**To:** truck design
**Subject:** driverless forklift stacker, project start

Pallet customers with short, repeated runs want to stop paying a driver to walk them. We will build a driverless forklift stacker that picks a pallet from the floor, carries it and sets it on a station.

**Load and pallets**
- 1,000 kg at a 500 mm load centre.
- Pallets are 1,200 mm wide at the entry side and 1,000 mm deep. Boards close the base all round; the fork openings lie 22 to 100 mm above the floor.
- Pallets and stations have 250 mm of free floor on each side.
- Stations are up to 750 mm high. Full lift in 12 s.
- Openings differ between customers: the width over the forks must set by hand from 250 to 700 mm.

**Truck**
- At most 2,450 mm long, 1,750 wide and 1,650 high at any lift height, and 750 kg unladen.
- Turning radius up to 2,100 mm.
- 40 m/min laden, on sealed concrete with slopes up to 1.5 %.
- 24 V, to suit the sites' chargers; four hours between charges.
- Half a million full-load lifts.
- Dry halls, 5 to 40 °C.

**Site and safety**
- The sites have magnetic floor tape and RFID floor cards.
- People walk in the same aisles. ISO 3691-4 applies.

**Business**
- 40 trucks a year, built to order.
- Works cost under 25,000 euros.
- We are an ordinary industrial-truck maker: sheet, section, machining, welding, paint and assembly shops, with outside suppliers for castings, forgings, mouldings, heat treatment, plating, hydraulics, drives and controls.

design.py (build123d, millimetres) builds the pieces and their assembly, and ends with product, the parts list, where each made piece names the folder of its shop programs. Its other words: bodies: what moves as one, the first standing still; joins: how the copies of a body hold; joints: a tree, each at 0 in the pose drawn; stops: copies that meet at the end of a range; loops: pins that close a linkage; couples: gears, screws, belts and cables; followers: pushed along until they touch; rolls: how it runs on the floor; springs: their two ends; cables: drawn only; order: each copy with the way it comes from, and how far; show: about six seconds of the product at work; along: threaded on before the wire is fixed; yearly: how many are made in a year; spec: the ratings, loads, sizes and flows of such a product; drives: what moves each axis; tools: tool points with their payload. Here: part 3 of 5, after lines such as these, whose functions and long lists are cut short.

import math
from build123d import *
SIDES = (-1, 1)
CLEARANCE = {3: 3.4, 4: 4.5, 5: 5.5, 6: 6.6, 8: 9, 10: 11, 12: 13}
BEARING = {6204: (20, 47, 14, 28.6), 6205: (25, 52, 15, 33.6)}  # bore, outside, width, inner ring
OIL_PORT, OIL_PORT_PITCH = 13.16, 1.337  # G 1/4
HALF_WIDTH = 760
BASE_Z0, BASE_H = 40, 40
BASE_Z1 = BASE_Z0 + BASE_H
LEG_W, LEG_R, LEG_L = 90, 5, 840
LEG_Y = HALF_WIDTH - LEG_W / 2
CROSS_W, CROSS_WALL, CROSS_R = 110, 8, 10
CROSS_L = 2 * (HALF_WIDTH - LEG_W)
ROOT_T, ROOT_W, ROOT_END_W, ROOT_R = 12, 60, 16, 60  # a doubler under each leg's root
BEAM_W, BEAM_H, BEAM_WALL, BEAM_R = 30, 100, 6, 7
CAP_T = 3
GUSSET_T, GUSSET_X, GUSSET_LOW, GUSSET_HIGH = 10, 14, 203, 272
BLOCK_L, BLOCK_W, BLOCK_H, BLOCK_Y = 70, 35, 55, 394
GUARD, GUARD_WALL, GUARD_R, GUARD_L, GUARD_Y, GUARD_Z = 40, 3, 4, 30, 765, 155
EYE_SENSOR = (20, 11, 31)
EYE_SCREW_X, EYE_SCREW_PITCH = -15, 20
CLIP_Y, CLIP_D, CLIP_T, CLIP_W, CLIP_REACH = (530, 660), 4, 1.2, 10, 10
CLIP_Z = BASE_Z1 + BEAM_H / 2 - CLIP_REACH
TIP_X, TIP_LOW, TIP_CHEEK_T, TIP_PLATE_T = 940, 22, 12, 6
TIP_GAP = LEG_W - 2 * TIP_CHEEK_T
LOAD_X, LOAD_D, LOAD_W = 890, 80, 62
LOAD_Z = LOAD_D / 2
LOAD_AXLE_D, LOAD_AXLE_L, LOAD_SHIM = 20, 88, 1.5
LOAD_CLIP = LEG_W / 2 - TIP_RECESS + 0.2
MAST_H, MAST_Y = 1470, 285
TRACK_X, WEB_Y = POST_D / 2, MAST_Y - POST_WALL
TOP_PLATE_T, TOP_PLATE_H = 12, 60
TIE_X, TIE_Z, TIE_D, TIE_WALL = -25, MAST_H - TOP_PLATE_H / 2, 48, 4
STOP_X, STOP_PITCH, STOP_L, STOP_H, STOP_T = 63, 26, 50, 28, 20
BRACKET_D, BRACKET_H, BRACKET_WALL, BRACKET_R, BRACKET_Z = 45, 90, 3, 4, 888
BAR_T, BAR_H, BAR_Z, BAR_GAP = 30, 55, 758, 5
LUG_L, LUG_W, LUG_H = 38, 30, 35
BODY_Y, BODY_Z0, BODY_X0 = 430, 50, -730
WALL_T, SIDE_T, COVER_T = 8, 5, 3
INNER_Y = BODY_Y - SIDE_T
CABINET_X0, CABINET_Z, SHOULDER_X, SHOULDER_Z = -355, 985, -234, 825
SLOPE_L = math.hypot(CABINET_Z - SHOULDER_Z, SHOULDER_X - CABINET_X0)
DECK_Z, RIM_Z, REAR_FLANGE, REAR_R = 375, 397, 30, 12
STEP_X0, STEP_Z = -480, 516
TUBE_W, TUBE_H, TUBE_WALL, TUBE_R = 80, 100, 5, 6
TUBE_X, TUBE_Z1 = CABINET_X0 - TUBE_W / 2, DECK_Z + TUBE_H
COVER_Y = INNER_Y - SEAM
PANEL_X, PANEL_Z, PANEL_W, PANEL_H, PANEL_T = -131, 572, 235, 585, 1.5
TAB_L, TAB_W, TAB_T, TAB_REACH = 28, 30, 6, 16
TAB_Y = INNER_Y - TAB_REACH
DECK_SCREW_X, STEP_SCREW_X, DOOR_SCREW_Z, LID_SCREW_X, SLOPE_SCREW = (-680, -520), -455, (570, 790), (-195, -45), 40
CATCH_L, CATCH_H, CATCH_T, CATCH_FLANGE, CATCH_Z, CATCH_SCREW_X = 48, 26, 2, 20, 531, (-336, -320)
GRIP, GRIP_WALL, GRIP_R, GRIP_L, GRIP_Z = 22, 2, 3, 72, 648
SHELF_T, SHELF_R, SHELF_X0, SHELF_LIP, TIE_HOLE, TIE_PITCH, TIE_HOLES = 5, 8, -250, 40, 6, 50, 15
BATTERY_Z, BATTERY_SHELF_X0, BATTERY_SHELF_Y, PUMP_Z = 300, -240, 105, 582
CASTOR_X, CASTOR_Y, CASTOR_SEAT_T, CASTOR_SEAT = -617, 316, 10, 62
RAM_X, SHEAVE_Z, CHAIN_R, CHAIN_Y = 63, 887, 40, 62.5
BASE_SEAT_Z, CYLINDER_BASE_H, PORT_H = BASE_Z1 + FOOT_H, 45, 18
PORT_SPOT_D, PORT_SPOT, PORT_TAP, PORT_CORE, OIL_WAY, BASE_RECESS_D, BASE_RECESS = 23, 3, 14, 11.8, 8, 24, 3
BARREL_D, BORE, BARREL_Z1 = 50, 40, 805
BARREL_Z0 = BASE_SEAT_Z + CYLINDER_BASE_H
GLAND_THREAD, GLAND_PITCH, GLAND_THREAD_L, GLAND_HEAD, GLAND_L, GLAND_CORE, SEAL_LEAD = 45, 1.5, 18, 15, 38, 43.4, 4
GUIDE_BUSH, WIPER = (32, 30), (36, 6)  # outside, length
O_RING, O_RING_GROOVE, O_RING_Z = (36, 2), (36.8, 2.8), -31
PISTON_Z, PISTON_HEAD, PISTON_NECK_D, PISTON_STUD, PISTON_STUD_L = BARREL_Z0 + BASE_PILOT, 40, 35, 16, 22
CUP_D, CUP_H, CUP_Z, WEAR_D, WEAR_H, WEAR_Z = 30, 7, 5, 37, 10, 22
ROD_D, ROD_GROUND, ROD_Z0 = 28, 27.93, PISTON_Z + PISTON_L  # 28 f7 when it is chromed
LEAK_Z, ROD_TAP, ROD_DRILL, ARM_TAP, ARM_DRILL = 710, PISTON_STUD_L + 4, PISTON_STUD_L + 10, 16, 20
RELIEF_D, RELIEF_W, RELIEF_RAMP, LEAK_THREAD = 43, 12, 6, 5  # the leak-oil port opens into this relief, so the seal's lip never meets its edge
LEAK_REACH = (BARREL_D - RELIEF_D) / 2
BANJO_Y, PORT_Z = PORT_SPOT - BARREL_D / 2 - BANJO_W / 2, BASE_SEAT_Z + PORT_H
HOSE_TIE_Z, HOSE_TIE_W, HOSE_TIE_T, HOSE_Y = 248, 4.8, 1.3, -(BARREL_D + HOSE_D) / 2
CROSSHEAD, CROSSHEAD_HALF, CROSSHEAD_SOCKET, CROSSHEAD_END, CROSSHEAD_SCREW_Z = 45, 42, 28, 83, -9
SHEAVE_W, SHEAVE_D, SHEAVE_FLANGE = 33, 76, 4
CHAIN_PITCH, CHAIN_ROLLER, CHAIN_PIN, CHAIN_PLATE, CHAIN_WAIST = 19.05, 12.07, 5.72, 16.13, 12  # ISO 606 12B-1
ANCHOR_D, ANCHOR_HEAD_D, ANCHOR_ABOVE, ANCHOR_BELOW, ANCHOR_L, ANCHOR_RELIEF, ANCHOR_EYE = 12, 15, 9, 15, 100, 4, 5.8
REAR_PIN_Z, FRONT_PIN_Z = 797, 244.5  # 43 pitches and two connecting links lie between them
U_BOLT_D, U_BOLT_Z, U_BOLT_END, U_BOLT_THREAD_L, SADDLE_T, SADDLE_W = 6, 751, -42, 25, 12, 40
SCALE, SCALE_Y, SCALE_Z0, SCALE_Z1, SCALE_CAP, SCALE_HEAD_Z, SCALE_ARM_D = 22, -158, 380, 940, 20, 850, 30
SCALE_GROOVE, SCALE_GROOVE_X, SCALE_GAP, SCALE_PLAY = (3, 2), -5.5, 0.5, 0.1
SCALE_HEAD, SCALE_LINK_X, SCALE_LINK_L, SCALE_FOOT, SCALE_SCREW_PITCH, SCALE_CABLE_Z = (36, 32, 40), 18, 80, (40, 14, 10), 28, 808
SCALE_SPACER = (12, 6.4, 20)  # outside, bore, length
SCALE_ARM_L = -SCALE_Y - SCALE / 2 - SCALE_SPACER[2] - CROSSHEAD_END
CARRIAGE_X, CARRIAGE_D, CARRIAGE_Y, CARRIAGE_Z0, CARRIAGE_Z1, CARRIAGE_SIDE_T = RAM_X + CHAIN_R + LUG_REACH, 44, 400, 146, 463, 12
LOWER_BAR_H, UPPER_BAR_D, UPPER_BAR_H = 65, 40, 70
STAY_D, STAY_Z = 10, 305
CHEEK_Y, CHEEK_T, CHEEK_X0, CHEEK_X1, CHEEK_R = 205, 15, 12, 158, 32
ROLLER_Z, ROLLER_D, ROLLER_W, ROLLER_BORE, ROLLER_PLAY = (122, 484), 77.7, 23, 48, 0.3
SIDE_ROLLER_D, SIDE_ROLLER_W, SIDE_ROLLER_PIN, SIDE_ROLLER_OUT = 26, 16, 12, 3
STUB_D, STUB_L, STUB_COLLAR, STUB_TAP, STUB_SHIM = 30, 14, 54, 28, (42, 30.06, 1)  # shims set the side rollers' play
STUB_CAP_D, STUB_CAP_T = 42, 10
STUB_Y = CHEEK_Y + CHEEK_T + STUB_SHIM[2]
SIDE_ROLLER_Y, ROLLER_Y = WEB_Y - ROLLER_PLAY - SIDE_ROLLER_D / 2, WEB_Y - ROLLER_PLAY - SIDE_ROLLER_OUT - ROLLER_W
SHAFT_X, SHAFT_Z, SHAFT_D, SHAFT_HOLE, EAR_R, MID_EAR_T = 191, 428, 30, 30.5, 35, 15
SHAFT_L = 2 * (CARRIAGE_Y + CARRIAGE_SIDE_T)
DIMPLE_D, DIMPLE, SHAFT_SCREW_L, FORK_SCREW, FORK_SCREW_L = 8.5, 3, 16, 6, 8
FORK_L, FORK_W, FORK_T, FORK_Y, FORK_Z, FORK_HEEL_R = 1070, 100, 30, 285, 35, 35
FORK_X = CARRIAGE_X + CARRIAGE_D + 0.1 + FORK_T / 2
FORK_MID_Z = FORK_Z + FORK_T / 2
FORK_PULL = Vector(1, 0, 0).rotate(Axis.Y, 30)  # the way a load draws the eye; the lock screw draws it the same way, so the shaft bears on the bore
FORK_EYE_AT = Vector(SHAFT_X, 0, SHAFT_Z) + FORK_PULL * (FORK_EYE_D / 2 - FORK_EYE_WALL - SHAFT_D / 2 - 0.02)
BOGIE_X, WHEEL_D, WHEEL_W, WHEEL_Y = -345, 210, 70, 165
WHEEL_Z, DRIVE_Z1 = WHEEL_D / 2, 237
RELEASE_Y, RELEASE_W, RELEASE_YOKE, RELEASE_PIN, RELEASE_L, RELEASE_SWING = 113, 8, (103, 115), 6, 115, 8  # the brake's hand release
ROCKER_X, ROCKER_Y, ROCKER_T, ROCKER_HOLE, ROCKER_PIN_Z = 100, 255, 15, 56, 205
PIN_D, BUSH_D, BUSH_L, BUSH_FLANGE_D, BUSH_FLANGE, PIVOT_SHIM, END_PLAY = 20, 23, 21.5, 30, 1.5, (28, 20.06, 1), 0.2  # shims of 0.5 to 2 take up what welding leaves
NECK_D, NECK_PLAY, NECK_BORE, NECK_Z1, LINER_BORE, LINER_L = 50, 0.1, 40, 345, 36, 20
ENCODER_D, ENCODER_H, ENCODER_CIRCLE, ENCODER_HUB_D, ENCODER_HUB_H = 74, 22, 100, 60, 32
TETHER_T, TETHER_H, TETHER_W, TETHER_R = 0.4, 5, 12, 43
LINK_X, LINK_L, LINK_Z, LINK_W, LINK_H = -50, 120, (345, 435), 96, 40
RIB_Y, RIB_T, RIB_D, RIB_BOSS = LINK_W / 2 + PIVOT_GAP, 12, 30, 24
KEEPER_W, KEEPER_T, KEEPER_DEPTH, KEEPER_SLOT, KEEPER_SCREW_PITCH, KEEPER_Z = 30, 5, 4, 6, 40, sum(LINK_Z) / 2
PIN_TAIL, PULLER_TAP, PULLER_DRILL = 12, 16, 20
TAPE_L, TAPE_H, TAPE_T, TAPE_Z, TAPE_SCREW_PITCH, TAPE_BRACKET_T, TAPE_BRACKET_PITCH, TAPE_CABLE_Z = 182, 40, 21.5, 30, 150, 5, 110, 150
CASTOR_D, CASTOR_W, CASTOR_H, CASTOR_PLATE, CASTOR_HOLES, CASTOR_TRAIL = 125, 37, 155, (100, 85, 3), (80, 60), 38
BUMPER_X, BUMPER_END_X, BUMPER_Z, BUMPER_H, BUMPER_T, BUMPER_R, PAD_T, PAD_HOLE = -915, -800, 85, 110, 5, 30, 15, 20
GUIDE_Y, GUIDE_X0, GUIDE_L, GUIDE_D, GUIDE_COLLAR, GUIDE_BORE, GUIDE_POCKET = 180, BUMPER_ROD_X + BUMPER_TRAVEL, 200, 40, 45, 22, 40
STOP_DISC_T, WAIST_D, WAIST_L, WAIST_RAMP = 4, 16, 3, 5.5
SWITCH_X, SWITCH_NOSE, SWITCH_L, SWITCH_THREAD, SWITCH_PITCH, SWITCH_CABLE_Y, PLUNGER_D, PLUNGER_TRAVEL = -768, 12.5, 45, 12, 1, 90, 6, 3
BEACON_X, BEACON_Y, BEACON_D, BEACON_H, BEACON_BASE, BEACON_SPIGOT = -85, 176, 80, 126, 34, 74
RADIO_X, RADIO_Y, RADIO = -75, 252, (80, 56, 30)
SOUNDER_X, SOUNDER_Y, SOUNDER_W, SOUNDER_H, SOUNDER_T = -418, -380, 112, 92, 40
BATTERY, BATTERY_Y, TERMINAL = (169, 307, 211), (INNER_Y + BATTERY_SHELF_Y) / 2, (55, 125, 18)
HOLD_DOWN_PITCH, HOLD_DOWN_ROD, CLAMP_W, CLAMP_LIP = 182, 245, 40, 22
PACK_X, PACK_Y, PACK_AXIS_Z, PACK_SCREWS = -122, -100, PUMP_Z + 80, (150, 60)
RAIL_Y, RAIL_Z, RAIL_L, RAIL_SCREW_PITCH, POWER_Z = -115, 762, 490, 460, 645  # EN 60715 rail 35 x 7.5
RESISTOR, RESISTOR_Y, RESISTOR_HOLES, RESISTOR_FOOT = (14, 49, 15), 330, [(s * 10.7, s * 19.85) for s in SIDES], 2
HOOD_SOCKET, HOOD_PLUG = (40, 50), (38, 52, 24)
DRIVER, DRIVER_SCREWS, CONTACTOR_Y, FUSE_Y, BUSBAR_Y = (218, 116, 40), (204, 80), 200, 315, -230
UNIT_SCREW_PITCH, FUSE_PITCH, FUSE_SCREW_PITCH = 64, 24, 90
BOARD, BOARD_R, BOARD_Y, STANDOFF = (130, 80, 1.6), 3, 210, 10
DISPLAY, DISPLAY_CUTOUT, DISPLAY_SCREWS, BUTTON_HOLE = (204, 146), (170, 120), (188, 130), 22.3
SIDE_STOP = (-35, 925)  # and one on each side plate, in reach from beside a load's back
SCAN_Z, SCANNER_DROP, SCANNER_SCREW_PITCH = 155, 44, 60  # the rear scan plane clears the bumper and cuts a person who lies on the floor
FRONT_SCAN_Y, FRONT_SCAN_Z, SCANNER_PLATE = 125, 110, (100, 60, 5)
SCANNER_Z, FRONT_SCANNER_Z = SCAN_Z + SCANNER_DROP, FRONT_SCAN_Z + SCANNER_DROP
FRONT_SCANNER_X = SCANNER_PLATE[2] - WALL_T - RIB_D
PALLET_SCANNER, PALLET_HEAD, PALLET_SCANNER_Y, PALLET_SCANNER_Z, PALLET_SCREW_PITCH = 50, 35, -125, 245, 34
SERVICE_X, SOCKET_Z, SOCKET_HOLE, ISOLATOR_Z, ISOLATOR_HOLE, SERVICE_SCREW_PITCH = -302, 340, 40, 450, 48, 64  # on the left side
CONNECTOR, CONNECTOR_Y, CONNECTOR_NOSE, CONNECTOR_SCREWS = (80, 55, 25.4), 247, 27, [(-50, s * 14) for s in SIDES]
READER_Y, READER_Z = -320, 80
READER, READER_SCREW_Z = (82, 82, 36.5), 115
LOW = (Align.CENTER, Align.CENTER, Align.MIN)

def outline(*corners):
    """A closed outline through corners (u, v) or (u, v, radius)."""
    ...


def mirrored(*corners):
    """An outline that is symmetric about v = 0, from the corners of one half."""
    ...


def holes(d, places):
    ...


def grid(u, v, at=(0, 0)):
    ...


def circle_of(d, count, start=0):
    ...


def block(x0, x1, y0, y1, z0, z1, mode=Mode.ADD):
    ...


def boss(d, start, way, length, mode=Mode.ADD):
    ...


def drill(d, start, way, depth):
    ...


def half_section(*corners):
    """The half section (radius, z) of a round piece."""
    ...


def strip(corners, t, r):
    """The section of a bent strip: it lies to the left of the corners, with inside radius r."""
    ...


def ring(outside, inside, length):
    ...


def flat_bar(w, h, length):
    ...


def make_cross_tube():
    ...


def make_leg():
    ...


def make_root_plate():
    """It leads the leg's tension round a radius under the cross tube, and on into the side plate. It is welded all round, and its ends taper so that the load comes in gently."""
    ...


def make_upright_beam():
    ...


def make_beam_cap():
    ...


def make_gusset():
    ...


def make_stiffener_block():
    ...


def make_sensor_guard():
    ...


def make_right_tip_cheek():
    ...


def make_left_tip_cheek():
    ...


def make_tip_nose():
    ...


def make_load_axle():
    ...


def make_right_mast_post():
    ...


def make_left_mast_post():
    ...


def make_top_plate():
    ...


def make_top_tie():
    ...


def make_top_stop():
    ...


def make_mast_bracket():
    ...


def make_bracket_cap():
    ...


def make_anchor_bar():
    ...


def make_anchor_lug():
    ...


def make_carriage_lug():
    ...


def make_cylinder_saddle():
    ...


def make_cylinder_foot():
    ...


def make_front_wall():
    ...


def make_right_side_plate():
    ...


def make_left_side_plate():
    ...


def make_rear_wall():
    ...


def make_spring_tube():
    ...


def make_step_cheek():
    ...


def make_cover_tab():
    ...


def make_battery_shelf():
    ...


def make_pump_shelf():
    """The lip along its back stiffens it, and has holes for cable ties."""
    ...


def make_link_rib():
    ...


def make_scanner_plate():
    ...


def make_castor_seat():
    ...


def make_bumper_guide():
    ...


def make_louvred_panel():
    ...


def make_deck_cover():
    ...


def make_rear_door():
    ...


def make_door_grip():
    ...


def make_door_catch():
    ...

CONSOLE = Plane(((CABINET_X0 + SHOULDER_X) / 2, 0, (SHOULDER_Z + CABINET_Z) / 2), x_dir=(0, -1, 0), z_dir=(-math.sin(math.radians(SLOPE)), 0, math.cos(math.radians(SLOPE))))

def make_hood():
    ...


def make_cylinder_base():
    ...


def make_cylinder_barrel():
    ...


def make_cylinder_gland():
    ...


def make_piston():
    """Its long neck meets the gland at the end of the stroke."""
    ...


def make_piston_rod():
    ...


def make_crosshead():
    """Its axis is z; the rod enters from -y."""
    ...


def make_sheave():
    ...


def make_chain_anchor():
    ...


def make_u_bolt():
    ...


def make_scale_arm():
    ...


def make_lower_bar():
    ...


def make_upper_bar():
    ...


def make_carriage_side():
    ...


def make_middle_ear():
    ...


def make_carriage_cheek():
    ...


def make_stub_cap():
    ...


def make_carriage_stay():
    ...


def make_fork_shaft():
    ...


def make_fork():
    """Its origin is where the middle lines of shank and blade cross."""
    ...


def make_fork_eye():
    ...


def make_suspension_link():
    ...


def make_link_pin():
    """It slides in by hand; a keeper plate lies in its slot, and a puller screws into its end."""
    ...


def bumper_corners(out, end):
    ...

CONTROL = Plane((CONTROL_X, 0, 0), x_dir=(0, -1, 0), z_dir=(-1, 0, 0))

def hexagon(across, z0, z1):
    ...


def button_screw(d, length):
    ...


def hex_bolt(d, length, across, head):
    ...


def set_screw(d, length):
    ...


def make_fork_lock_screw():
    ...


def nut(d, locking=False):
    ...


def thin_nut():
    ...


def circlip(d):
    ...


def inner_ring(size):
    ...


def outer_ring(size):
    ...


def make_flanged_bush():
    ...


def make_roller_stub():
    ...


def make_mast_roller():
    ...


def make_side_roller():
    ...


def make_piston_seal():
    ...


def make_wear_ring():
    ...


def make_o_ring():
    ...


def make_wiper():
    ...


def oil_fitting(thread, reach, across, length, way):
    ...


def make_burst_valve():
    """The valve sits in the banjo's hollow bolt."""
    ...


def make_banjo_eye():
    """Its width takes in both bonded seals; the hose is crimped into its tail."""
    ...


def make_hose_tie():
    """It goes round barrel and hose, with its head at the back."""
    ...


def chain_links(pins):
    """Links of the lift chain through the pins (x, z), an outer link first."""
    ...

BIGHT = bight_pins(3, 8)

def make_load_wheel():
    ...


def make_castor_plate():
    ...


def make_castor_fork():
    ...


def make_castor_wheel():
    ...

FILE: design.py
def make_drive_brake():
    with BuildPart() as brake:
        boss(103, (0, 90, 0), (0, 1, 0), 14)
        boss(96, (0, 104, 0), (0, 1, 0), 29)
        fillet(brake.edges().sort_by(Axis.Y)[-1], 3)
        for s in SIDES:
            drill(RELEASE_PIN + 0.1, (s * 40, RELEASE_Y, 0), (s, 0, 0), 10)
    return brake.part


def make_brake_release():
    """Pulled outward, it lifts the armature off the disc and latches, so that a dead truck can be pushed."""
    inside, outside = RELEASE_YOKE
    with BuildPart() as lever:
        with BuildSketch(Plane.XZ.offset(-RELEASE_Y)):
            Circle(outside / 2)
            holes(inside, [(0, 0)])
            with Locations((0, -RELEASE_PIN)):
                Rectangle(outside, outside, align=(Align.CENTER, Align.MAX), mode=Mode.SUBTRACT)
        extrude(amount=RELEASE_W / 2, both=True)
        for s in SIDES:
            boss(RELEASE_PIN, (s * 40.1, RELEASE_Y, 0), (s, 0, 0), 14)
        boss(RELEASE_PIN, (0, RELEASE_Y, inside / 2 + 1), (0, 0, 1), RELEASE_L - inside / 2 - 1)
        with Locations((0, RELEASE_Y, RELEASE_L)):
            Sphere(RELEASE_W)
    return lever.part


def make_drive_wheel():
    with BuildPart() as wheel:
        revolve(Plane.XZ * mirrored((55.1, 32), (66, 32), (66, 22), (78, 22), (78, WHEEL_W / 2), (85, WHEEL_W / 2)), Axis.Z)
    return wheel.part


def make_drive_tyre():
    with BuildPart() as tyre:
        revolve(Plane.XZ * mirrored((85, WHEEL_W / 2), (WHEEL_D / 2, WHEEL_W / 2, 6)), Axis.Z)
    return tyre.part


def make_steering_encoder():
    return ring(ENCODER_D, ENCODER_HUB_D + 0.4, ENCODER_H)


def make_encoder_tether():
    """The encoder rides on the neck; these spring legs only keep its case from turning."""
    with BuildPart() as tether:
        with BuildSketch(Plane.XY.offset(TETHER_H - TETHER_T)):
            Circle(ENCODER_D / 2)
            holes(ENCODER_HUB_D + 4, [(0, 0)])
        extrude(amount=TETHER_T)
        leg = strip([(ENCODER_D / 2 - 3, TETHER_H - TETHER_T), (TETHER_R, TETHER_H - TETHER_T), (TETHER_R, 0), (ENCODER_CIRCLE / 2 + 6, 0)], TETHER_T, 1.6)
        for angle in (0, 120, 240):
            extrude(Rot(0, 0, angle) * (Plane.XZ * leg), TETHER_W / 2, both=True)
        for x, y in circle_of(ENCODER_CIRCLE, 3):
            drill(CLEARANCE[5], (x, y, 0), (0, 0, 1), TETHER_T)
    return tether.part


def make_steering_encoder_hub():
    with BuildPart() as hub:
        add(ring(ENCODER_HUB_D, NECK_D, ENCODER_HUB_H))
        drill(3, (ENCODER_HUB_D / 2, 0, ENCODER_HUB_H - 3), (-1, 0, 0), 6)
    return hub.part


# Power pack: its origin lies on the pump's axis, in the middle of the manifold

PACK_FOOT = PUMP_Z - PACK_AXIS_Z
# The pack's own screws: size, where each enters its tapped hole, its way and its depth
PACK_TIES = {
    "motor": [(6, (s * 40, 45, 0), (0, -1, 0), 14) for s in SIDES],
    "pump": [(8, (s * 16, -45, s * 20), (0, 1, 0), 14) for s in SIDES],
    "tank": [(6, (x, -45, z), (0, 1, 0), 12) for x, z in grid(96, 96)],
    "sensor": [(12, (40, 0, 62), (0, 0, -1), 12)],
    "valve": [(16, (0, 0, 62), (0, 0, -1), 26)],
    "contactor": [(5, (0, y, 64), (0, 0, -1), 8) for y in (108, 152)],
}


def ties(*names, mode=Mode.ADD):
    for name in names:
        for screw in PACK_TIES[name]:
            boss(*screw, mode)


def make_pack_manifold():
    with BuildPart() as manifold:
        block(-58, 58, -45, 45, PACK_FOOT, 62)
        block(-88, 88, -45, 45, PACK_FOOT, PACK_FOOT + 8)
        for x, y in grid(*PACK_SCREWS):
            drill(CLEARANCE[8], (x, y, PACK_FOOT), (0, 0, 1), 8)
        boss(22, (-58, 0, 25), (-1, 0, 0), 26)  # relief valve
        boss(19, (-58, 0, -20), (-1, 0, 0), 10)  # check valve
        drill(OIL_PORT, (58, 0, 0), (-1, 0, 0), 14)
        drill(7, (58, 0, 0), (-1, 0, 0), 58)
        drill(6, (0, 0, 0), (0, -1, 0), 45)
        ties("motor", "pump", "tank", "valve", "sensor", mode=Mode.SUBTRACT)
    return manifold.part


def make_pack_motor():
    with BuildPart() as motor:
        boss(112, (0, 45, 0), (0, 1, 0), 20)
        boss(128, (0, 65, 0), (0, 1, 0), 200)
        fillet(motor.edges().sort_by(Axis.Y)[-1], 8)
        boss(12, (0, 235, 60), (0, 0, 1), 22)  # minus stud
        ties("motor")
        ties("contactor", mode=Mode.SUBTRACT)
    return motor.part


def make_pack_contactor():
    with BuildPart() as contactor:
        block(-28, 28, 100, 160, 64, 112)
        for y in (115, 145):
            boss(12, (0, y, 112), (0, 0, 1), 14)
        ties("contactor")
    return contactor.part


def make_pack_tank():
    with BuildPart() as tank:
        block(-70, 70, -275, -45, -70, 70)
        fillet(tank.edges().filter_by(Axis.Y), 25)
        block(-62, 62, -271, -49, -58, 58, Mode.SUBTRACT)
        drill(100, (0, -45, 0), (0, -1, 0), 5)
        boss(40, (0, -230, 70), (0, 0, 1), 22)  # filler and breather
        boss(14, (0, -110, 70), (0, 0, 1), 10)  # leak-oil port
        ties("tank")
    return tank.part


def make_pack_pump():
    with BuildPart() as pump:
        extrude(Plane.XZ.offset(45) * outline((-30, -36, 20), (30, -36, 20), (30, 36, 20), (-30, 36, 20)), 70)
        boss(16, (0, -115, -22), (0, -1, 0), 50)  # suction pipe and strainer
        boss(48, (0, -165, -28), (0, -1, 0), 30)
        ties("pump")
    return pump.part


def make_pack_valve():
    with BuildPart() as valve:
        hexagon(24, 62, 72)
        boss(38, (0, 0, 72), (0, 0, 1), 45)
        block(-40, -15, -14, 14, 80, 108)
        ties("valve")
    return valve.part


def make_pack_sensor():
    with BuildPart() as sensor:
        with Locations((40, 0, 62)):
            Cylinder(11, 50, align=LOW)
        ties("sensor")
    return sensor.part


# Electrical units: each stands on z = 0. The threads in plastic cases are brass inserts

def tapped_from_below(places, d=5, depth=10):
    for x, y in places:
        drill(d, (x, y, 0), (0, 0, 1), depth)


def case(length, width, height, r=3):
    extrude(outline(*[(a * length / 2, b * width / 2, r) for a, b in ((-1, -1), (1, -1), (1, 1), (-1, 1))]), height)


def make_battery():
    with BuildPart() as battery:
        case(*BATTERY, 8)
        fillet(battery.edges().group_by(Axis.Z)[-1], 5)
        for s in SIDES:
            boss(18, (TERMINAL[0], s * TERMINAL[1], BATTERY[2]), (0, 0, 1), TERMINAL[2])
    return battery.part


def make_beacon_base():
    with BuildPart() as base:
        revolve(half_section((0, 0), (BEACON_D / 2 + 5, 0), (BEACON_D / 2 + 5, BEACON_BASE - 12), (BEACON_D / 2 + 1, BEACON_BASE), (BEACON_SPIGOT / 2, BEACON_BASE),
                             (BEACON_SPIGOT / 2, BEACON_BASE + 8), (12, BEACON_BASE + 8), (12, BEACON_H - 35), (0, BEACON_H - 35)), Axis.Z)
        tapped_from_below(grid(56, 0))
    return base.part


def make_beacon_dome():
    r = BEACON_D / 2
    with BuildPart() as dome:
        revolve(half_section((BEACON_SPIGOT / 2, BEACON_BASE), (r, BEACON_BASE), (r - 3, BEACON_H, r - 6), (0, BEACON_H), (0, BEACON_H - 3), (r - 6, BEACON_H - 3, r - 9), (BEACON_SPIGOT / 2, BEACON_BASE + 8)), Axis.Z)
        for z in (BEACON_BASE + 20, BEACON_BASE + 44):  # lens rings
            with Locations((0, 0, z)):
                Torus(r - 1.2 - (z - BEACON_BASE) / 32, 2)
    return dome.part


def make_radio():
    with BuildPart() as radio:
        case(*RADIO)
        tapped_from_below(grid(56, 0))
    return radio.part


def make_sounder():
    r = SOUNDER_W / 2
    with BuildPart() as sounder:
        extrude(Plane.XZ * outline((-r, 0), (r, 0), (r, SOUNDER_H, r - 1), (-r, SOUNDER_H, r - 1)), SOUNDER_T / 2, both=True)
        extrude(Plane.XZ.offset(SOUNDER_T / 2) * outline((5 - r, 5), (r - 5, 5), (r - 5, SOUNDER_H - 5, r - 6), (5 - r, SOUNDER_H - 5, r - 6)), -3, mode=Mode.SUBTRACT)
        tapped_from_below(grid(60, 0))
    return sounder.part


def make_height_scale():
    with BuildPart() as scale_rail:
        block(-SCALE / 2, SCALE / 2, -SCALE / 2, SCALE / 2, SCALE_Z0, SCALE_Z1 - SCALE_CAP)
        block(-SCALE / 2, 0.3 - SCALE / 2, -5, 5, SCALE_Z0, SCALE_Z1, Mode.SUBTRACT)  # the coded band lies in this groove, facing the head
        with Locations(*[(SCALE_GROOVE_X, s * SCALE / 2, SCALE_Z0) for s in SIDES]):  # the head runs in these grooves
            Box(SCALE_GROOVE[0], 2 * SCALE_GROOVE[1], SCALE_Z1 - SCALE_Z0, align=LOW, mode=Mode.SUBTRACT)
        drill(CLEARANCE[6], (0, -SCALE / 2, SHEAVE_Z), (0, 1, 0), SCALE)
    return scale_rail.part


def make_height_scale_cap():
    return flat_bar(SCALE + 2, SCALE + 2, SCALE_CAP)


def make_height_head():
    """It slides on the scale, which so sets its gap; the link holds it at its height and lets it follow the ram's sway."""
    (depth, width, height), (groove, sunk) = SCALE_HEAD, SCALE_GROOVE
    with BuildPart() as head:
        block(-depth, 0, -width / 2, width / 2, -height / 2, height / 2)
        block(-SCALE / 2 - SCALE_GAP, 0, -SCALE / 2 - SCALE_PLAY, SCALE / 2 + SCALE_PLAY, -height, height, Mode.SUBTRACT)
        with Locations(*[(SCALE_GROOVE_X, s * (SCALE / 2 + SCALE_PLAY), 0) for s in SIDES]):
            Box(groove - 2 * SCALE_PLAY, 2 * sunk, height)
        boss(5, (-depth, 0, 0), (-1, 0, 0), RAM_X - depth - SCALE_LINK_X)
    return head.part


def make_height_link():
    """A rod with a ball joint at each end."""
    with BuildPart() as link:
        Cylinder(2.5, SCALE_LINK_L, align=LOW)
        for z, way in ((0, 1), (SCALE_LINK_L, -1)):
            with Locations((0, 0, z)):
                Sphere(6.5)
            drill(5, (0, 0, z), (way, 0, 0), 7)
    return link.part


def make_height_link_foot():
    with BuildPart() as foot:
        case(*SCALE_FOOT)
        Cylinder(2.5, SCALE_LINK_X, align=LOW)
        tapped_from_below(grid(SCALE_SCREW_PITCH, 0))
    return foot.part


def make_leg_sensor():
    with BuildPart() as sensor:
        case(EYE_SENSOR[0], EYE_SENSOR[2], EYE_SENSOR[1], 1)
        tapped_from_below(grid(0, EYE_SCREW_PITCH), 3, 8)
    return sensor.part


def make_tape_sensor():
    with BuildPart() as sensor:
        case(TAPE_L, TAPE_H, TAPE_T)
        tapped_from_below(grid(TAPE_SCREW_PITCH, 0))
    return sensor.part


def make_rfid_reader():
    with BuildPart() as reader:
        case(*READER, 8)
        tapped_from_below(grid(0, 60))
    return reader.part


def make_scanner():
    with BuildPart() as scanner:
        block(-50, 50, -28, 28, 0, 102)
        fillet(scanner.edges().filter_by(Axis.Y).group_by(Axis.Z)[-1], 40)
        tapped_from_below(grid(SCANNER_SCREW_PITCH, 0))
    return scanner.part


def make_scanner_window():
    with BuildPart() as window:
        with Locations(Plane((0, -28, 56), z_dir=(0, -1, 0))):
            Cone(42, 34, 2 * (SCANNER_DROP - 28), align=LOW)
    return window.part


def make_pallet_scanner():
    with BuildPart() as scanner:
        case(PALLET_HEAD, PALLET_SCANNER, PALLET_SCANNER)
        tapped_from_below(grid(0, PALLET_SCREW_PITCH))
    return scanner.part


def make_pallet_scanner_window():
    with BuildPart() as window:
        with Locations(Plane((-PALLET_HEAD / 2, 0, PALLET_SCANNER / 2), z_dir=(-1, 0, 0))):
            Cone(22, 18, PALLET_HEAD, align=LOW)
    return window.part

def make_bumper_switch():
    with BuildPart() as switch:
        Cylinder(SWITCH_THREAD / 2, SWITCH_L, align=LOW)
        drill(PLUNGER_D + 0.1, (0, 0, 0), (0, 0, 1), 17)
    return switch.part


def make_switch_plunger():
    """Its contacts are shut at rest; the rod's ramp forces them open."""
    tip = WAIST_D / 2 - SWITCH_NOSE
    with BuildPart() as plunger:
        boss(PLUNGER_D, (0, 0, tip + PLUNGER_D / 2), (0, 0, 1), 15)
        with Locations((0, 0, tip + PLUNGER_D / 2)):
            Sphere(PLUNGER_D / 2)
    return plunger.part


def service_flange(height):
    case(SERVICE_SCREW_PITCH + 14, height, 4, 6)
    for s in SIDES:
        drill(CLEARANCE[5], (s * SERVICE_SCREW_PITCH / 2, 0, 0), (0, 0, 1), 4)


def make_charge_socket():
    with BuildPart() as socket:
        service_flange(52)
        boss(SOCKET_HOLE - 1, (0, 0, -30), (0, 0, 1), 46)
        boss(SOCKET_HOLE + 4, (0, 0, 16), (0, 0, 1), 4)  # its spring lid, shut
        boss(8, (-12, SOCKET_HOLE / 2 + 2, 16), (1, 0, 0), 24)
    return socket.part


def make_isolator():
    with BuildPart() as isolator:
        service_flange(60)
        boss(ISOLATOR_HOLE - 2, (0, 0, -40), (0, 0, 1), 52)
        block(-6, 6, -24, 24, 12, 32)  # its handle, on
        for s in SIDES:
            boss(12, (s * 14, 0, -40), (0, 0, -1), 14)
    return isolator.part


def make_battery_socket():
    length, width, height = CONNECTOR
    with BuildPart() as socket:
        block(-length, 0, -width / 2, width / 2, 0, height)
        block(-CONNECTOR_NOSE, 0, 3 - width / 2, width / 2 - 3, 3, height - 3, Mode.SUBTRACT)
        for x, y in CONNECTOR_SCREWS:
            drill(CLEARANCE[5], (x, y, 0), (0, 0, 1), height)
    return socket.part


def make_battery_plug():
    length, width, height = CONNECTOR
    with BuildPart() as plug:
        block(0, length - CONNECTOR_NOSE, -width / 2, width / 2, 1, height)
        block(-CONNECTOR_NOSE, 0, 3.1 - width / 2, width / 2 - 3.1, 3.1, height - 3.1)
        for x in (25, 35, 45):  # grip
            block(x - 2, x + 2, -width / 2, width / 2, height - 2, height, Mode.SUBTRACT)
    return plug.part


def make_display():
    with BuildPart() as display:
        case(*DISPLAY, 12, 6)
        block(-77, 77, -45, 45, 11, 12, Mode.SUBTRACT)
        block(1 - DISPLAY_CUTOUT[0] / 2, DISPLAY_CUTOUT[0] / 2 - 1, 1 - DISPLAY_CUTOUT[1] / 2, DISPLAY_CUTOUT[1] / 2 - 1, -32, 0)
        tapped_from_below(grid(*DISPLAY_SCREWS))
    return display.part


def panel_device():
    """Collar, threaded neck and contact block of a 22 mm panel device."""
    Cylinder(29.5 / 2, 11, align=LOW)
    boss(22, (0, 0, 0), (0, 0, -1), 13)
    block(-7.5, 7.5, -7.5, 7.5, -47, -13)


def make_stop_button():
    with BuildPart() as button:
        panel_device()
        revolve(half_section((0, 11), (9, 11), (9, 20), (20, 20, 1.5), (20, 39, 9), (0, 39)), Axis.Z)
    return button.part


def make_start_button():
    with BuildPart() as button:
        panel_device()
        Cylinder(11, 13, align=LOW)
    return button.part


def make_key_switch():
    with BuildPart() as switch:
        panel_device()
        Cylinder(10, 20, align=LOW)
        block(-1, 1, -11, 11, 20, 44)
    return switch.part


def make_joystick():
    with BuildPart() as stick:
        panel_device()
        revolve(half_section((0, 11), (12, 11), (4, 28), (4, 38), (9, 44), (9, 56, 5), (0, 56)), Axis.Z)
    return stick.part


def make_din_rail():
    with BuildPart() as rail:
        extrude(Plane.YZ * outline((-13.5, 0), (13.5, 0), (13.5, 6.5), (17.5, 6.5), (17.5, 7.5), (12.5, 7.5), (12.5, 1), (-12.5, 1), (-12.5, 7.5), (-17.5, 7.5), (-17.5, 6.5), (-13.5, 6.5)), RAIL_L / 2, both=True)
        for s in SIDES:
            drill(CLEARANCE[5], (s * RAIL_SCREW_PITCH / 2, 0, 0), (0, 0, 1), 1)
    return rail.part


def rail_unit(width, depth):
    with BuildPart() as unit:
        block(-width / 2, width / 2, -45, 45, 4, depth - 16)
        block(-width / 2, width / 2, -28, 28, depth - 16, depth)
        block(-width / 2, width / 2, -17.5, 17.5, 6.5, 7.5, Mode.SUBTRACT)  # its clip grips the rail's lips
        block(-width / 2, width / 2, -16, 16, 4, 6.5, Mode.SUBTRACT)
        with Locations((0, 0, depth - 16)), GridLocations(10, 72, int(width / 10) - 1, 2):
            Cylinder(2, 6, mode=Mode.SUBTRACT)  # terminal screws
    return unit.part


def make_hood_socket():
    (width, depth), (w, h, _) = HOOD_SOCKET, HOOD_PLUG
    with BuildPart() as socket:
        add(rail_unit(width, depth))
        block(3 - w / 2, w / 2 - 3, 3 - h / 2, h / 2 - 3, depth - 12, depth, Mode.SUBTRACT)
    return socket.part


def make_hood_plug():
    w, h, depth = HOOD_PLUG
    with BuildPart() as plug:
        case(w, h, depth, 2)
        block(3.1 - w / 2, w / 2 - 3.1, 3.1 - h / 2, h / 2 - 3.1, -12, 0)
    return plug.part


def make_motor_driver():
    with BuildPart() as driver:
        case(*DRIVER[:2], 4)
        case(DRIVER[0] - 30, DRIVER[1], DRIVER[2])
        for x, y in grid(*DRIVER_SCREWS):
            drill(CLEARANCE[5], (x, y, 0), (0, 0, 1), 4)
        with Locations((0, 0, DRIVER[2])), GridLocations(12, 0, 14, 1):
            Box(5, DRIVER[1] - 30, 8, mode=Mode.SUBTRACT)  # cooling slots
    return driver.part


def power_unit(length, height, pitch=UNIT_SCREW_PITCH, outlets=(0,)):
    """A contactor, fuse holder or bus bar with M8 studs: one above, and its outlets below."""
    with BuildPart() as unit:
        case(pitch + 14, 30, 4)
        case(pitch - 18, length, height)
        for s in SIDES:
            drill(CLEARANCE[5], (s * pitch / 2, 0, 0), (0, 0, 1), 4)
        for x, s in [(0, 1)] + [(x, -1) for x in outlets]:
            boss(12, (x, s * (length / 2 - 14), height), (0, 0, 1), 14)
    return unit.part


def make_resistor():
    with BuildPart() as resistor:
        case(*RESISTOR, 1)
        with BuildSketch():
            with Locations(*RESISTOR_HOLES):
                Rectangle(8, 9)
            holes(3.2, RESISTOR_HOLES)
        extrude(amount=RESISTOR_FOOT)
    return resistor.part


def make_bumper_pad():
    with BuildPart() as pad:
        extrude(strip(bumper_corners(PAD_T, BUMPER_X + 60), PAD_T, BUMPER_R + BUMPER_T), BUMPER_H / 2, both=True)
        for s in SIDES:  # punched for the screws
            drill(PAD_HOLE, (BUMPER_X, s * GUIDE_Y, 0), (-1, 0, 0), PAD_T)
    return pad.part


# Places

def place(origin, z=(0, 0, 1), x=None):
    return Plane(origin, x_dir=x, z_dir=z).location


def flank(s, y, t):
    """For a plate drawn in (x, z) that lies from y to y + t on side s."""
    return Plane.XZ.offset(-y - t if s > 0 else y).location


def crosswise(x, y, z, s=1):
    """For a length that starts at (x, s * y, z) and runs toward side s, with its width along x."""
    return place((x, s * y, z), (0, s, 0), (-s, 0, 0))


def lengthwise(x, y, z, s=1):
    """For a length that starts at (x, y, z) and runs along s * x, with its width along y."""
    return place((x, y, z), (s, 0, 0), (0, s, 0))


def facing(at, t, places):
    """Screws whose heads bear t above the plane of at; a negative t puts them on its back."""
    return [at * Pos(u, v, t) * Rot(180 * (t < 0), 0, 0) for u, v in places]


BOGIE = Pos(BOGIE_X, 0, 0)
DRIVES = [BOGIE * Rot(0, 0, 90 - 90 * s) * Pos(0, WHEEL_Y, WHEEL_Z) for s in SIDES]
CASTORS = [Pos(CASTOR_X, s * CASTOR_Y, CASTOR_H) for s in SIDES]
PACK = Pos(PACK_X, PACK_Y, PACK_AXIS_Z)
CYLINDER_PORT = crosswise(RAM_X, BARREL_D / 2 - PORT_SPOT, PORT_Z, -1)
ROLLERS = [(s, z) for s in SIDES for z in ROLLER_Z]
LINK_PINS = [(x, z) for x in (LINK_X, LINK_X - LINK_L) for z in LINK_Z]
KEEPERS = [crosswise(x, RIB_Y + RIB_T, KEEPER_Z, -1) for x in (LINK_X, LINK_X - LINK_L)]
ANCHORS = [(x, s * CHAIN_Y, z, lug) for x, z, lug in ((RAM_X - CHAIN_R, REAR_PIN_Z, BAR_Z - BAR_H / 2), (RAM_X + CHAIN_R, FRONT_PIN_Z, CARRIAGE_Z0 + LOWER_BAR_H - LUG_H)) for s in SIDES]
PANELS = [place((PANEL_X, s * BODY_Y, PANEL_Z), (0, s, 0), (-s, 0, 0)) for s in SIDES]
TAPES = [lengthwise(BOGIE_X + s * (ROCKER_X + TAPE_BRACKET_T), 0, TAPE_Z + TAPE_H / 2, s) for s in SIDES]
LEG_SENSORS = [crosswise(EYE_SCREW_X, -GUARD_Y - GUARD / 2 + GUARD_WALL, GUARD_Z, -s) for s in SIDES]
SWITCHES = [crosswise(SWITCH_X, SWITCH_NOSE - GUIDE_Y, BUMPER_Z, -s) for s in SIDES]
BEACON, RADIO_AT, SOUNDER = Pos(BEACON_X, BEACON_Y, CABINET_Z), Pos(RADIO_X, RADIO_Y, CABINET_Z), Pos(SOUNDER_X, SOUNDER_Y, STEP_Z)
SCANNERS = [lengthwise(BODY_X0, 0, SCANNER_Z, -1), *[lengthwise(FRONT_SCANNER_X, s * FRONT_SCAN_Y, FRONT_SCANNER_Z) for s in (1, -1)]]
PALLET_SCANNER_AT = lengthwise(0, PALLET_SCANNER_Y, PALLET_SCANNER_Z)
SOCKET, ISOLATOR = (crosswise(SERVICE_X, BODY_Y, z) for z in (SOCKET_Z, ISOLATOR_Z))
SIDE_STOPS = [crosswise(SIDE_STOP[0], BODY_Y, SIDE_STOP[1], s) for s in SIDES]
CONNECTORS = [place((PANEL_X, s * CONNECTOR_Y, PUMP_Z - SHELF_T), (0, 0, -1), (0, s, 0)) for s in SIDES]
LINK_FOOT = lengthwise(0, SCALE_Y, SCALE_HEAD_Z + SCALE_LINK_L)
READER_AT = place((-WALL_T - 10 - READER[0] / 2, READER_Y, READER_Z), (0, 0, -1), (1, 0, 0))
CLIPS = [place((0, s * y, CLIP_Z), (-1, 0, 0), (0, 0, 1)) for s in SIDES for y in CLIP_Y]
HOLD_DOWNS = grid(HOLD_DOWN_PITCH, 2 * BATTERY_Y, (PANEL_X, 0))
BOARD_AT = CONTROL.location * Pos(-BOARD_Y, RAIL_Z, STANDOFF)
# Cover screws: where each bears on its cover, facing out, with x toward the middle of the truck
COVER_POINTS = [
    *[place((x, s * TAB_Y, z), x=(0, -s, 0)) for x, z in ((DECK_SCREW_X[0], DECK_Z), (DECK_SCREW_X[1], DECK_Z), (STEP_SCREW_X, STEP_Z)) for s in SIDES],
    *[place((CABINET_X0, s * TAB_Y, z), (-1, 0, 0), (0, -s, 0)) for z in DOOR_SCREW_Z for s in SIDES],
    *[place((x, s * TAB_Y, CABINET_Z), x=(0, -s, 0)) for x in LID_SCREW_X for s in SIDES],
    *[place(CONSOLE.from_local_coords((-s * TAB_Y, SLOPE_SCREW - SLOPE_L / 2, 0)), CONSOLE.z_dir, (0, -s, 0)) for s in SIDES],
]


def on_plate(y, z):
    return CONTROL.location * Pos(-y, z, 0)


def on_console(y):
    return CONSOLE.location * Pos(-y, 0, 0)


def copies(part, places):
    return [at * part for at in places]


if __name__ == "__main__":
    m5_short, m5, m5_long = button_screw(5, 8), button_screw(5, 10), button_screw(5, 12)
    assembly = Compound(children=[
        crosswise(CROSS_W / 2, -CROSS_L / 2, BASE_Z0 + BASE_H / 2) * make_cross_tube(),  # Cross tube-1
        *copies(make_leg(), [lengthwise(0, s * LEG_Y, BASE_Z0 + BASE_H / 2) for s in SIDES]),  # Leg
        *copies(make_root_plate(), [place((0, s * LEG_Y, BASE_Z0 - ROOT_T * (s > 0)), (0, 0, s), (1, 0, 0)) for s in SIDES]),  # Root plate
        *copies(make_right_tip_cheek(), [Plane.XZ.offset(-s * LEG_Y + TIP_GAP / 2).location for s in SIDES]),  # Right tip cheek
        *copies(make_left_tip_cheek(), [Plane.XZ.offset(-s * LEG_Y - LEG_W / 2).location for s in SIDES]),  # Left tip cheek
        *copies(make_tip_nose(), [lengthwise(TIP_X - TIP_PLATE_T, s * LEG_Y, (BASE_Z1 + TIP_LOW) / 2) for s in SIDES]),  # Tip nose
        *copies(make_upright_beam(), [place((BEAM_W / 2, s * MAST_Y, BASE_Z1 + BEAM_H / 2), (0, s, 0), (-1, 0, 0)) for s in SIDES]),  # Upright beam
        *copies(make_beam_cap(), [crosswise(BEAM_W / 2, HALF_WIDTH - CAP_T, BASE_Z1 + BEAM_H / 2, s) for s in SIDES]),  # Beam cap
        *copies(make_gusset(), [lengthwise(GUSSET_X + GUSSET_T * (s < 0), 0, 0, s) for s in SIDES]),  # Gusset
        *copies(make_stiffener_block(), [lengthwise(BEAM_W, s * BLOCK_Y, BASE_Z1 + BLOCK_H / 2) for s in SIDES]),  # Stiffener block
        *copies(make_sensor_guard(), [lengthwise(-GUARD_L * (s > 0), s * GUARD_Y, GUARD_Z, s) for s in SIDES]),  # Sensor guard
        place((TRACK_X, -MAST_Y, BASE_Z1), (0, 1, 0), (0, 0, 1)) * make_right_mast_post(),  # Right mast post-1
        place((TRACK_X, MAST_Y, BASE_Z1), (0, -1, 0), (0, 0, 1)) * make_left_mast_post(),  # Left mast post-1
        *copies(make_top_plate(), [flank(s, MAST_Y, TOP_PLATE_T) for s in SIDES]),  # Top plate
        crosswise(TIE_X, -MAST_Y, TIE_Z) * make_top_tie(),  # Top tie-1
        *copies(make_top_stop(), [crosswise(STOP_X, WEB_Y - STOP_T, TIE_Z, s) for s in SIDES]),  # Top stop
        *copies(make_mast_bracket(), [crosswise(BRACKET_D / 2, MAST_Y, BRACKET_Z, s) for s in SIDES]),  # Mast bracket
        *copies(make_bracket_cap(), [crosswise(BRACKET_D / 2, BODY_Y - CAP_T, BRACKET_Z, s) for s in SIDES]),  # Bracket cap
        crosswise(-BAR_T / 2, -MAST_Y, BAR_Z) * make_anchor_bar(),  # Anchor bar-1
        *copies(make_anchor_lug(), [lengthwise(0, y, z + LUG_H / 2) for _, y, _, z in ANCHORS[:2]]),  # Anchor lug
        *copies(make_carriage_lug(), [lengthwise(CARRIAGE_X, y, z + LUG_H / 2, -1) for _, y, _, z in ANCHORS[2:]]),  # Carriage lug
        Pos(0, 0, U_BOLT_Z - SADDLE_T / 2) * make_cylinder_saddle(),  # Cylinder saddle-1
        Pos(RAM_X, 0, BASE_Z1) * make_cylinder_foot(),  # Cylinder foot-1
        lengthwise(-WALL_T, 0, 0) * make_front_wall(),  # Front wall-1
        flank(-1, INNER_Y, SIDE_T) * make_right_side_plate(),  # Right side plate-1
        flank(1, INNER_Y, SIDE_T) * make_left_side_plate(),  # Left side plate-1
        Pos() * make_rear_wall(),  # Rear wall-1
        crosswise(TUBE_X, -BODY_Y, DECK_Z + TUBE_H / 2) * make_spring_tube(),  # Spring tube-1
        *copies(make_step_cheek(), [flank(s, INNER_Y, SIDE_T) for s in SIDES]),  # Step cheek
        *copies(make_cover_tab(), [at * Pos(0, 0, -COVER_T - TAB_T) for at in COVER_POINTS]),  # Cover tab
        *copies(make_battery_shelf(), [Pos(0, s * BATTERY_Y, BATTERY_Z - SHELF_T) for s in SIDES]),  # Battery shelf
        Pos(0, 0, PUMP_Z) * make_pump_shelf(),  # Pump shelf-1
        *copies(make_link_rib(), [flank(s, RIB_Y, RIB_T) for s in SIDES]),  # Link rib
        *copies(make_scanner_plate(), [at * Pos(0, 0, -SCANNER_PLATE[2]) * Rot(0, 0, turn) for at, turn in zip(SCANNERS[1:], (0, 180))]),  # Scanner plate
        *copies(make_castor_seat(), [place((CASTOR_X, s * CASTOR_Y, CASTOR_H + CASTOR_SEAT_T * (s < 0)), (0, 0, s), (1, 0, 0)) for s in SIDES]),  # Castor seat
        *copies(make_bumper_guide(), [place((GUIDE_X0, s * GUIDE_Y, BUMPER_Z), (1, 0, 0), (0, -s, 0)) for s in SIDES]),  # Bumper guide
        *copies(make_louvred_panel(), PANELS),  # Louvred panel
        Pos() * make_deck_cover(),  # Deck cover-1
        lengthwise(CABINET_X0, 0, 0) * make_rear_door(),  # Rear door-1
        *copies(make_door_grip(), [Pos(CABINET_X0 - GRIP / 2, s * (COVER_Y - GRIP / 2), GRIP_Z - GRIP_L / 2) for s in SIDES]),  # Door grip
        *copies(make_door_catch(), [Pos(0, 0, CATCH_Z) * Rot(90 + 90 * s, 0, 0) for s in SIDES]),  # Door catch
        Pos() * make_hood(),  # Hood-1

        *copies(make_load_wheel(), [crosswise(LOAD_X, LEG_Y, LOAD_Z, s) for s in SIDES]),  # Load wheel
        *copies(make_load_axle(), [crosswise(LOAD_X, LEG_Y, LOAD_Z, s) for s in SIDES]),  # Load axle
        *copies(inner_ring(6204), [crosswise(LOAD_X, e * s * LEG_Y + LOAD_W / 2 - BEARING[6204][2], LOAD_Z, e) for s in SIDES for e in SIDES]),  # Load bearing inner ring
        *copies(outer_ring(6204), [crosswise(LOAD_X, e * s * LEG_Y + LOAD_W / 2 - BEARING[6204][2], LOAD_Z, e) for s in SIDES for e in SIDES]),  # Load bearing outer ring
        *copies(ring(28, LOAD_AXLE_D, LOAD_SHIM), [crosswise(LOAD_X, e * s * LEG_Y + LOAD_W / 2, LOAD_Z, e) for s in SIDES for e in SIDES]),  # Load wheel shim
        *copies(circlip(LOAD_AXLE_D), [crosswise(LOAD_X, e * s * LEG_Y + LOAD_CLIP, LOAD_Z, e) for s in SIDES for e in SIDES]),  # Axle circlip
        *copies(make_castor_plate(), CASTORS),  # Castor plate
        *copies(make_castor_fork(), CASTORS),  # Castor fork
        *copies(make_castor_wheel(), CASTORS),  # Castor wheel

        Pos(RAM_X, 0, BASE_SEAT_Z) * make_cylinder_base(),  # Cylinder base-1
        Pos(RAM_X, 0, BARREL_Z0) * make_cylinder_barrel(),  # Cylinder barrel-1
        Pos(RAM_X, 0, BARREL_Z1) * make_cylinder_gland(),  # Cylinder gland-1
        Pos(RAM_X, 0, BARREL_Z1 - GLAND_L) * ring(GUIDE_BUSH[0], ROD_D, GUIDE_BUSH[1]),  # Rod guide bush-1
        Pos(RAM_X, 0, BARREL_Z1 + GLAND_HEAD - WIPER[1]) * make_wiper(),  # Rod wiper-1
        Pos(RAM_X, 0, BARREL_Z1 + O_RING_Z) * make_o_ring(),  # Gland O-ring-1
        Pos(RAM_X, 0, PISTON_Z) * make_piston(),  # Piston-1
        Pos(RAM_X, 0, PISTON_Z + CUP_Z + 1) * make_piston_seal(),  # Piston seal-1
        Pos(RAM_X, 0, PISTON_Z + WEAR_Z + 0.15) * make_wear_ring(),  # Piston wear ring-1
        Pos(RAM_X, 0, ROD_Z0) * make_piston_rod(),  # Piston rod-1
        Pos(0, 0, U_BOLT_Z) * make_u_bolt(),  # U-bolt-1
        CYLINDER_PORT * make_burst_valve(),  # Burst valve-1
        CYLINDER_PORT * make_banjo_eye(),  # Banjo eye-1
        Pos(RAM_X, 0, HOSE_TIE_Z) * make_hose_tie(),  # Hose tie-1
        PACK * lengthwise(58, 0, 0) * oil_fitting(OIL_PORT, 11, 19, 30, 6),  # Hose union-1
        lengthwise(RAM_X - BARREL_D / 2, 0, LEAK_Z, -1) * oil_fitting(LEAK_THREAD, LEAK_REACH, 8, 14, 2.5),  # Leak-oil nipple-1
        place((RAM_X, 0, SHEAVE_Z), (0, -1, 0), (1, 0, 0)) * make_crosshead(),  # Crosshead-1
        *copies(make_sheave(), [crosswise(RAM_X, CHAIN_Y, SHEAVE_Z, s) for s in SIDES]),  # Sheave
        *copies(inner_ring(6205), [crosswise(RAM_X, CHAIN_Y + y, SHEAVE_Z, s) for s in SIDES for y in (-SHEAVE_W / 2, SHEAVE_W / 2 - BEARING[6205][2])]),  # Sheave bearing inner ring
        *copies(outer_ring(6205), [crosswise(RAM_X, CHAIN_Y + y, SHEAVE_Z, s) for s in SIDES for y in (-SHEAVE_W / 2, SHEAVE_W / 2 - BEARING[6205][2])]),  # Sheave bearing outer ring
        *copies(circlip(25), [crosswise(RAM_X, CHAIN_Y + SHEAVE_W / 2, SHEAVE_Z, s) for s in SIDES]),  # Sheave circlip
        *copies(chain_links(BIGHT), [Pos(RAM_X, s * CHAIN_Y, SHEAVE_Z) for s in SIDES]),  # Lift chain
        *copies(make_chain_anchor(), [Pos(x, y, z) for x, y, z, _ in ANCHORS]),  # Chain anchor
        *copies(chain_links([(0, 0), (0, CHAIN_PITCH)]), [Pos(x, y, z) for x, y, z, _ in ANCHORS]),  # Connecting link
        *copies(nut(ANCHOR_D), [place((x, y, z - k * 10.8), (0, 0, -1)) for k in (0, 1) for x, y, _, z in ANCHORS]),  # Anchor nut
        *copies(thin_nut(), [Pos(x, y, z + LUG_H) for x, y, _, z in ANCHORS]),  # Anchor lock nut
        crosswise(RAM_X, CROSSHEAD_END, SHEAVE_Z, -1) * make_scale_arm(),  # Scale arm-1
        crosswise(RAM_X, CROSSHEAD_END + SCALE_ARM_L, SHEAVE_Z, -1) * ring(*SCALE_SPACER),  # Scale spacer-1
        Pos(RAM_X, SCALE_Y, 0) * make_height_scale(),  # Height scale-1
        Pos(RAM_X, SCALE_Y, SCALE_Z1 - SCALE_CAP) * make_height_scale_cap(),  # Height scale cap-1
        Pos(RAM_X, SCALE_Y, SCALE_HEAD_Z) * make_height_head(),  # Height encoder head-1
        Pos(SCALE_LINK_X, SCALE_Y, SCALE_HEAD_Z) * make_height_link(),  # Height encoder link-1
        LINK_FOOT * make_height_link_foot(),  # Height encoder foot-1

        crosswise(CARRIAGE_X + CARRIAGE_D / 2, -CARRIAGE_Y, CARRIAGE_Z0 + LOWER_BAR_H / 2) * make_lower_bar(),  # Lower bar-1
        crosswise(CARRIAGE_X + UPPER_BAR_D / 2, -CARRIAGE_Y, CARRIAGE_Z1 - UPPER_BAR_H / 2) * make_upper_bar(),  # Upper bar-1
        *copies(make_carriage_side(), [flank(s, CARRIAGE_Y, CARRIAGE_SIDE_T) for s in SIDES]),  # Carriage side
        flank(1, -MID_EAR_T / 2, MID_EAR_T) * make_middle_ear(),  # Middle ear-1
        *copies(make_carriage_cheek(), [flank(s, CHEEK_Y, CHEEK_T) for s in SIDES]),  # Carriage cheek
        *copies(make_carriage_stay(), [crosswise(CARRIAGE_X + UPPER_BAR_D / 2, CHEEK_Y + CHEEK_T, STAY_Z, s) for s in SIDES]),  # Carriage stay
        *copies(make_roller_stub(), [crosswise(TRACK_X, STUB_Y, z, s) for s, z in ROLLERS]),  # Roller stub
        *copies(make_mast_roller(), [crosswise(TRACK_X, ROLLER_Y, z, s) for s, z in ROLLERS]),  # Mast roller
        *copies(make_side_roller(), [lengthwise(TRACK_X - SIDE_ROLLER_W / 2, s * SIDE_ROLLER_Y, z) for s, z in ROLLERS]),  # Side roller
        *copies(ring(*STUB_SHIM), [crosswise(TRACK_X, CHEEK_Y + CHEEK_T, z, s) for s, z in ROLLERS]),  # Stub shim
        *copies(make_stub_cap(), [crosswise(TRACK_X, -CHEEK_Y, z, -s) for s, z in ROLLERS]),  # Stub cap
        *copies(hex_bolt(12, 35, 18, 7.5), [crosswise(TRACK_X, STUB_CAP_T - CHEEK_Y, z, -s) for s, z in ROLLERS]),  # Stub bolt
        crosswise(SHAFT_X, -SHAFT_L / 2, SHAFT_Z) * make_fork_shaft(),  # Fork shaft-1
        *copies(make_fork(), [Pos(FORK_X, s * FORK_Y, FORK_MID_Z) for s in SIDES]),  # Fork

        *copies(make_fork_eye(), [place(FORK_EYE_AT + (0, s * FORK_Y - FORK_W / 2, 0), (0, 1, 0), FORK_PULL) for s in SIDES]),  # Fork eye
        *copies(make_fork_lock_screw(), [place(FORK_PULL * (SHAFT_D / 2 + FORK_SCREW_L) + (SHAFT_X, s * FORK_Y, SHAFT_Z), FORK_PULL) for s in SIDES]),  # Fork lock screw
        place((SHAFT_X, 0, SHAFT_Z - SHAFT_D / 2 + DIMPLE - SHAFT_SCREW_L), (0, 0, -1)) * set_screw(8, SHAFT_SCREW_L),  # Shaft screw-1
        lengthwise(RAM_X + ROD_GROUND / 2 + 10, 0, SHEAVE_Z + CROSSHEAD_SCREW_Z) * set_screw(8, 10),  # Set screw-1

        *copies(make_suspension_link(), [crosswise(LINK_X - LINK_L / 2, -LINK_W / 2, z) for z in LINK_Z]),  # Suspension link
        *copies(make_link_pin(), [crosswise(x, -RIB_Y - RIB_T - PIN_TAIL, z) * Rot(0, 0, 180 * (z > KEEPER_Z)) for x, z in LINK_PINS]),  # Link pin
        *copies(make_flanged_bush(), [crosswise(x, LINK_W / 2, z, s) for x, z in LINK_PINS for s in SIDES]),  # Link bush
        *copies(ring(*PIVOT_SHIM), [crosswise(x, LINK_W / 2 + BUSH_FLANGE + END_PLAY, z, s) for x, z in LINK_PINS for s in SIDES]),  # Link shim
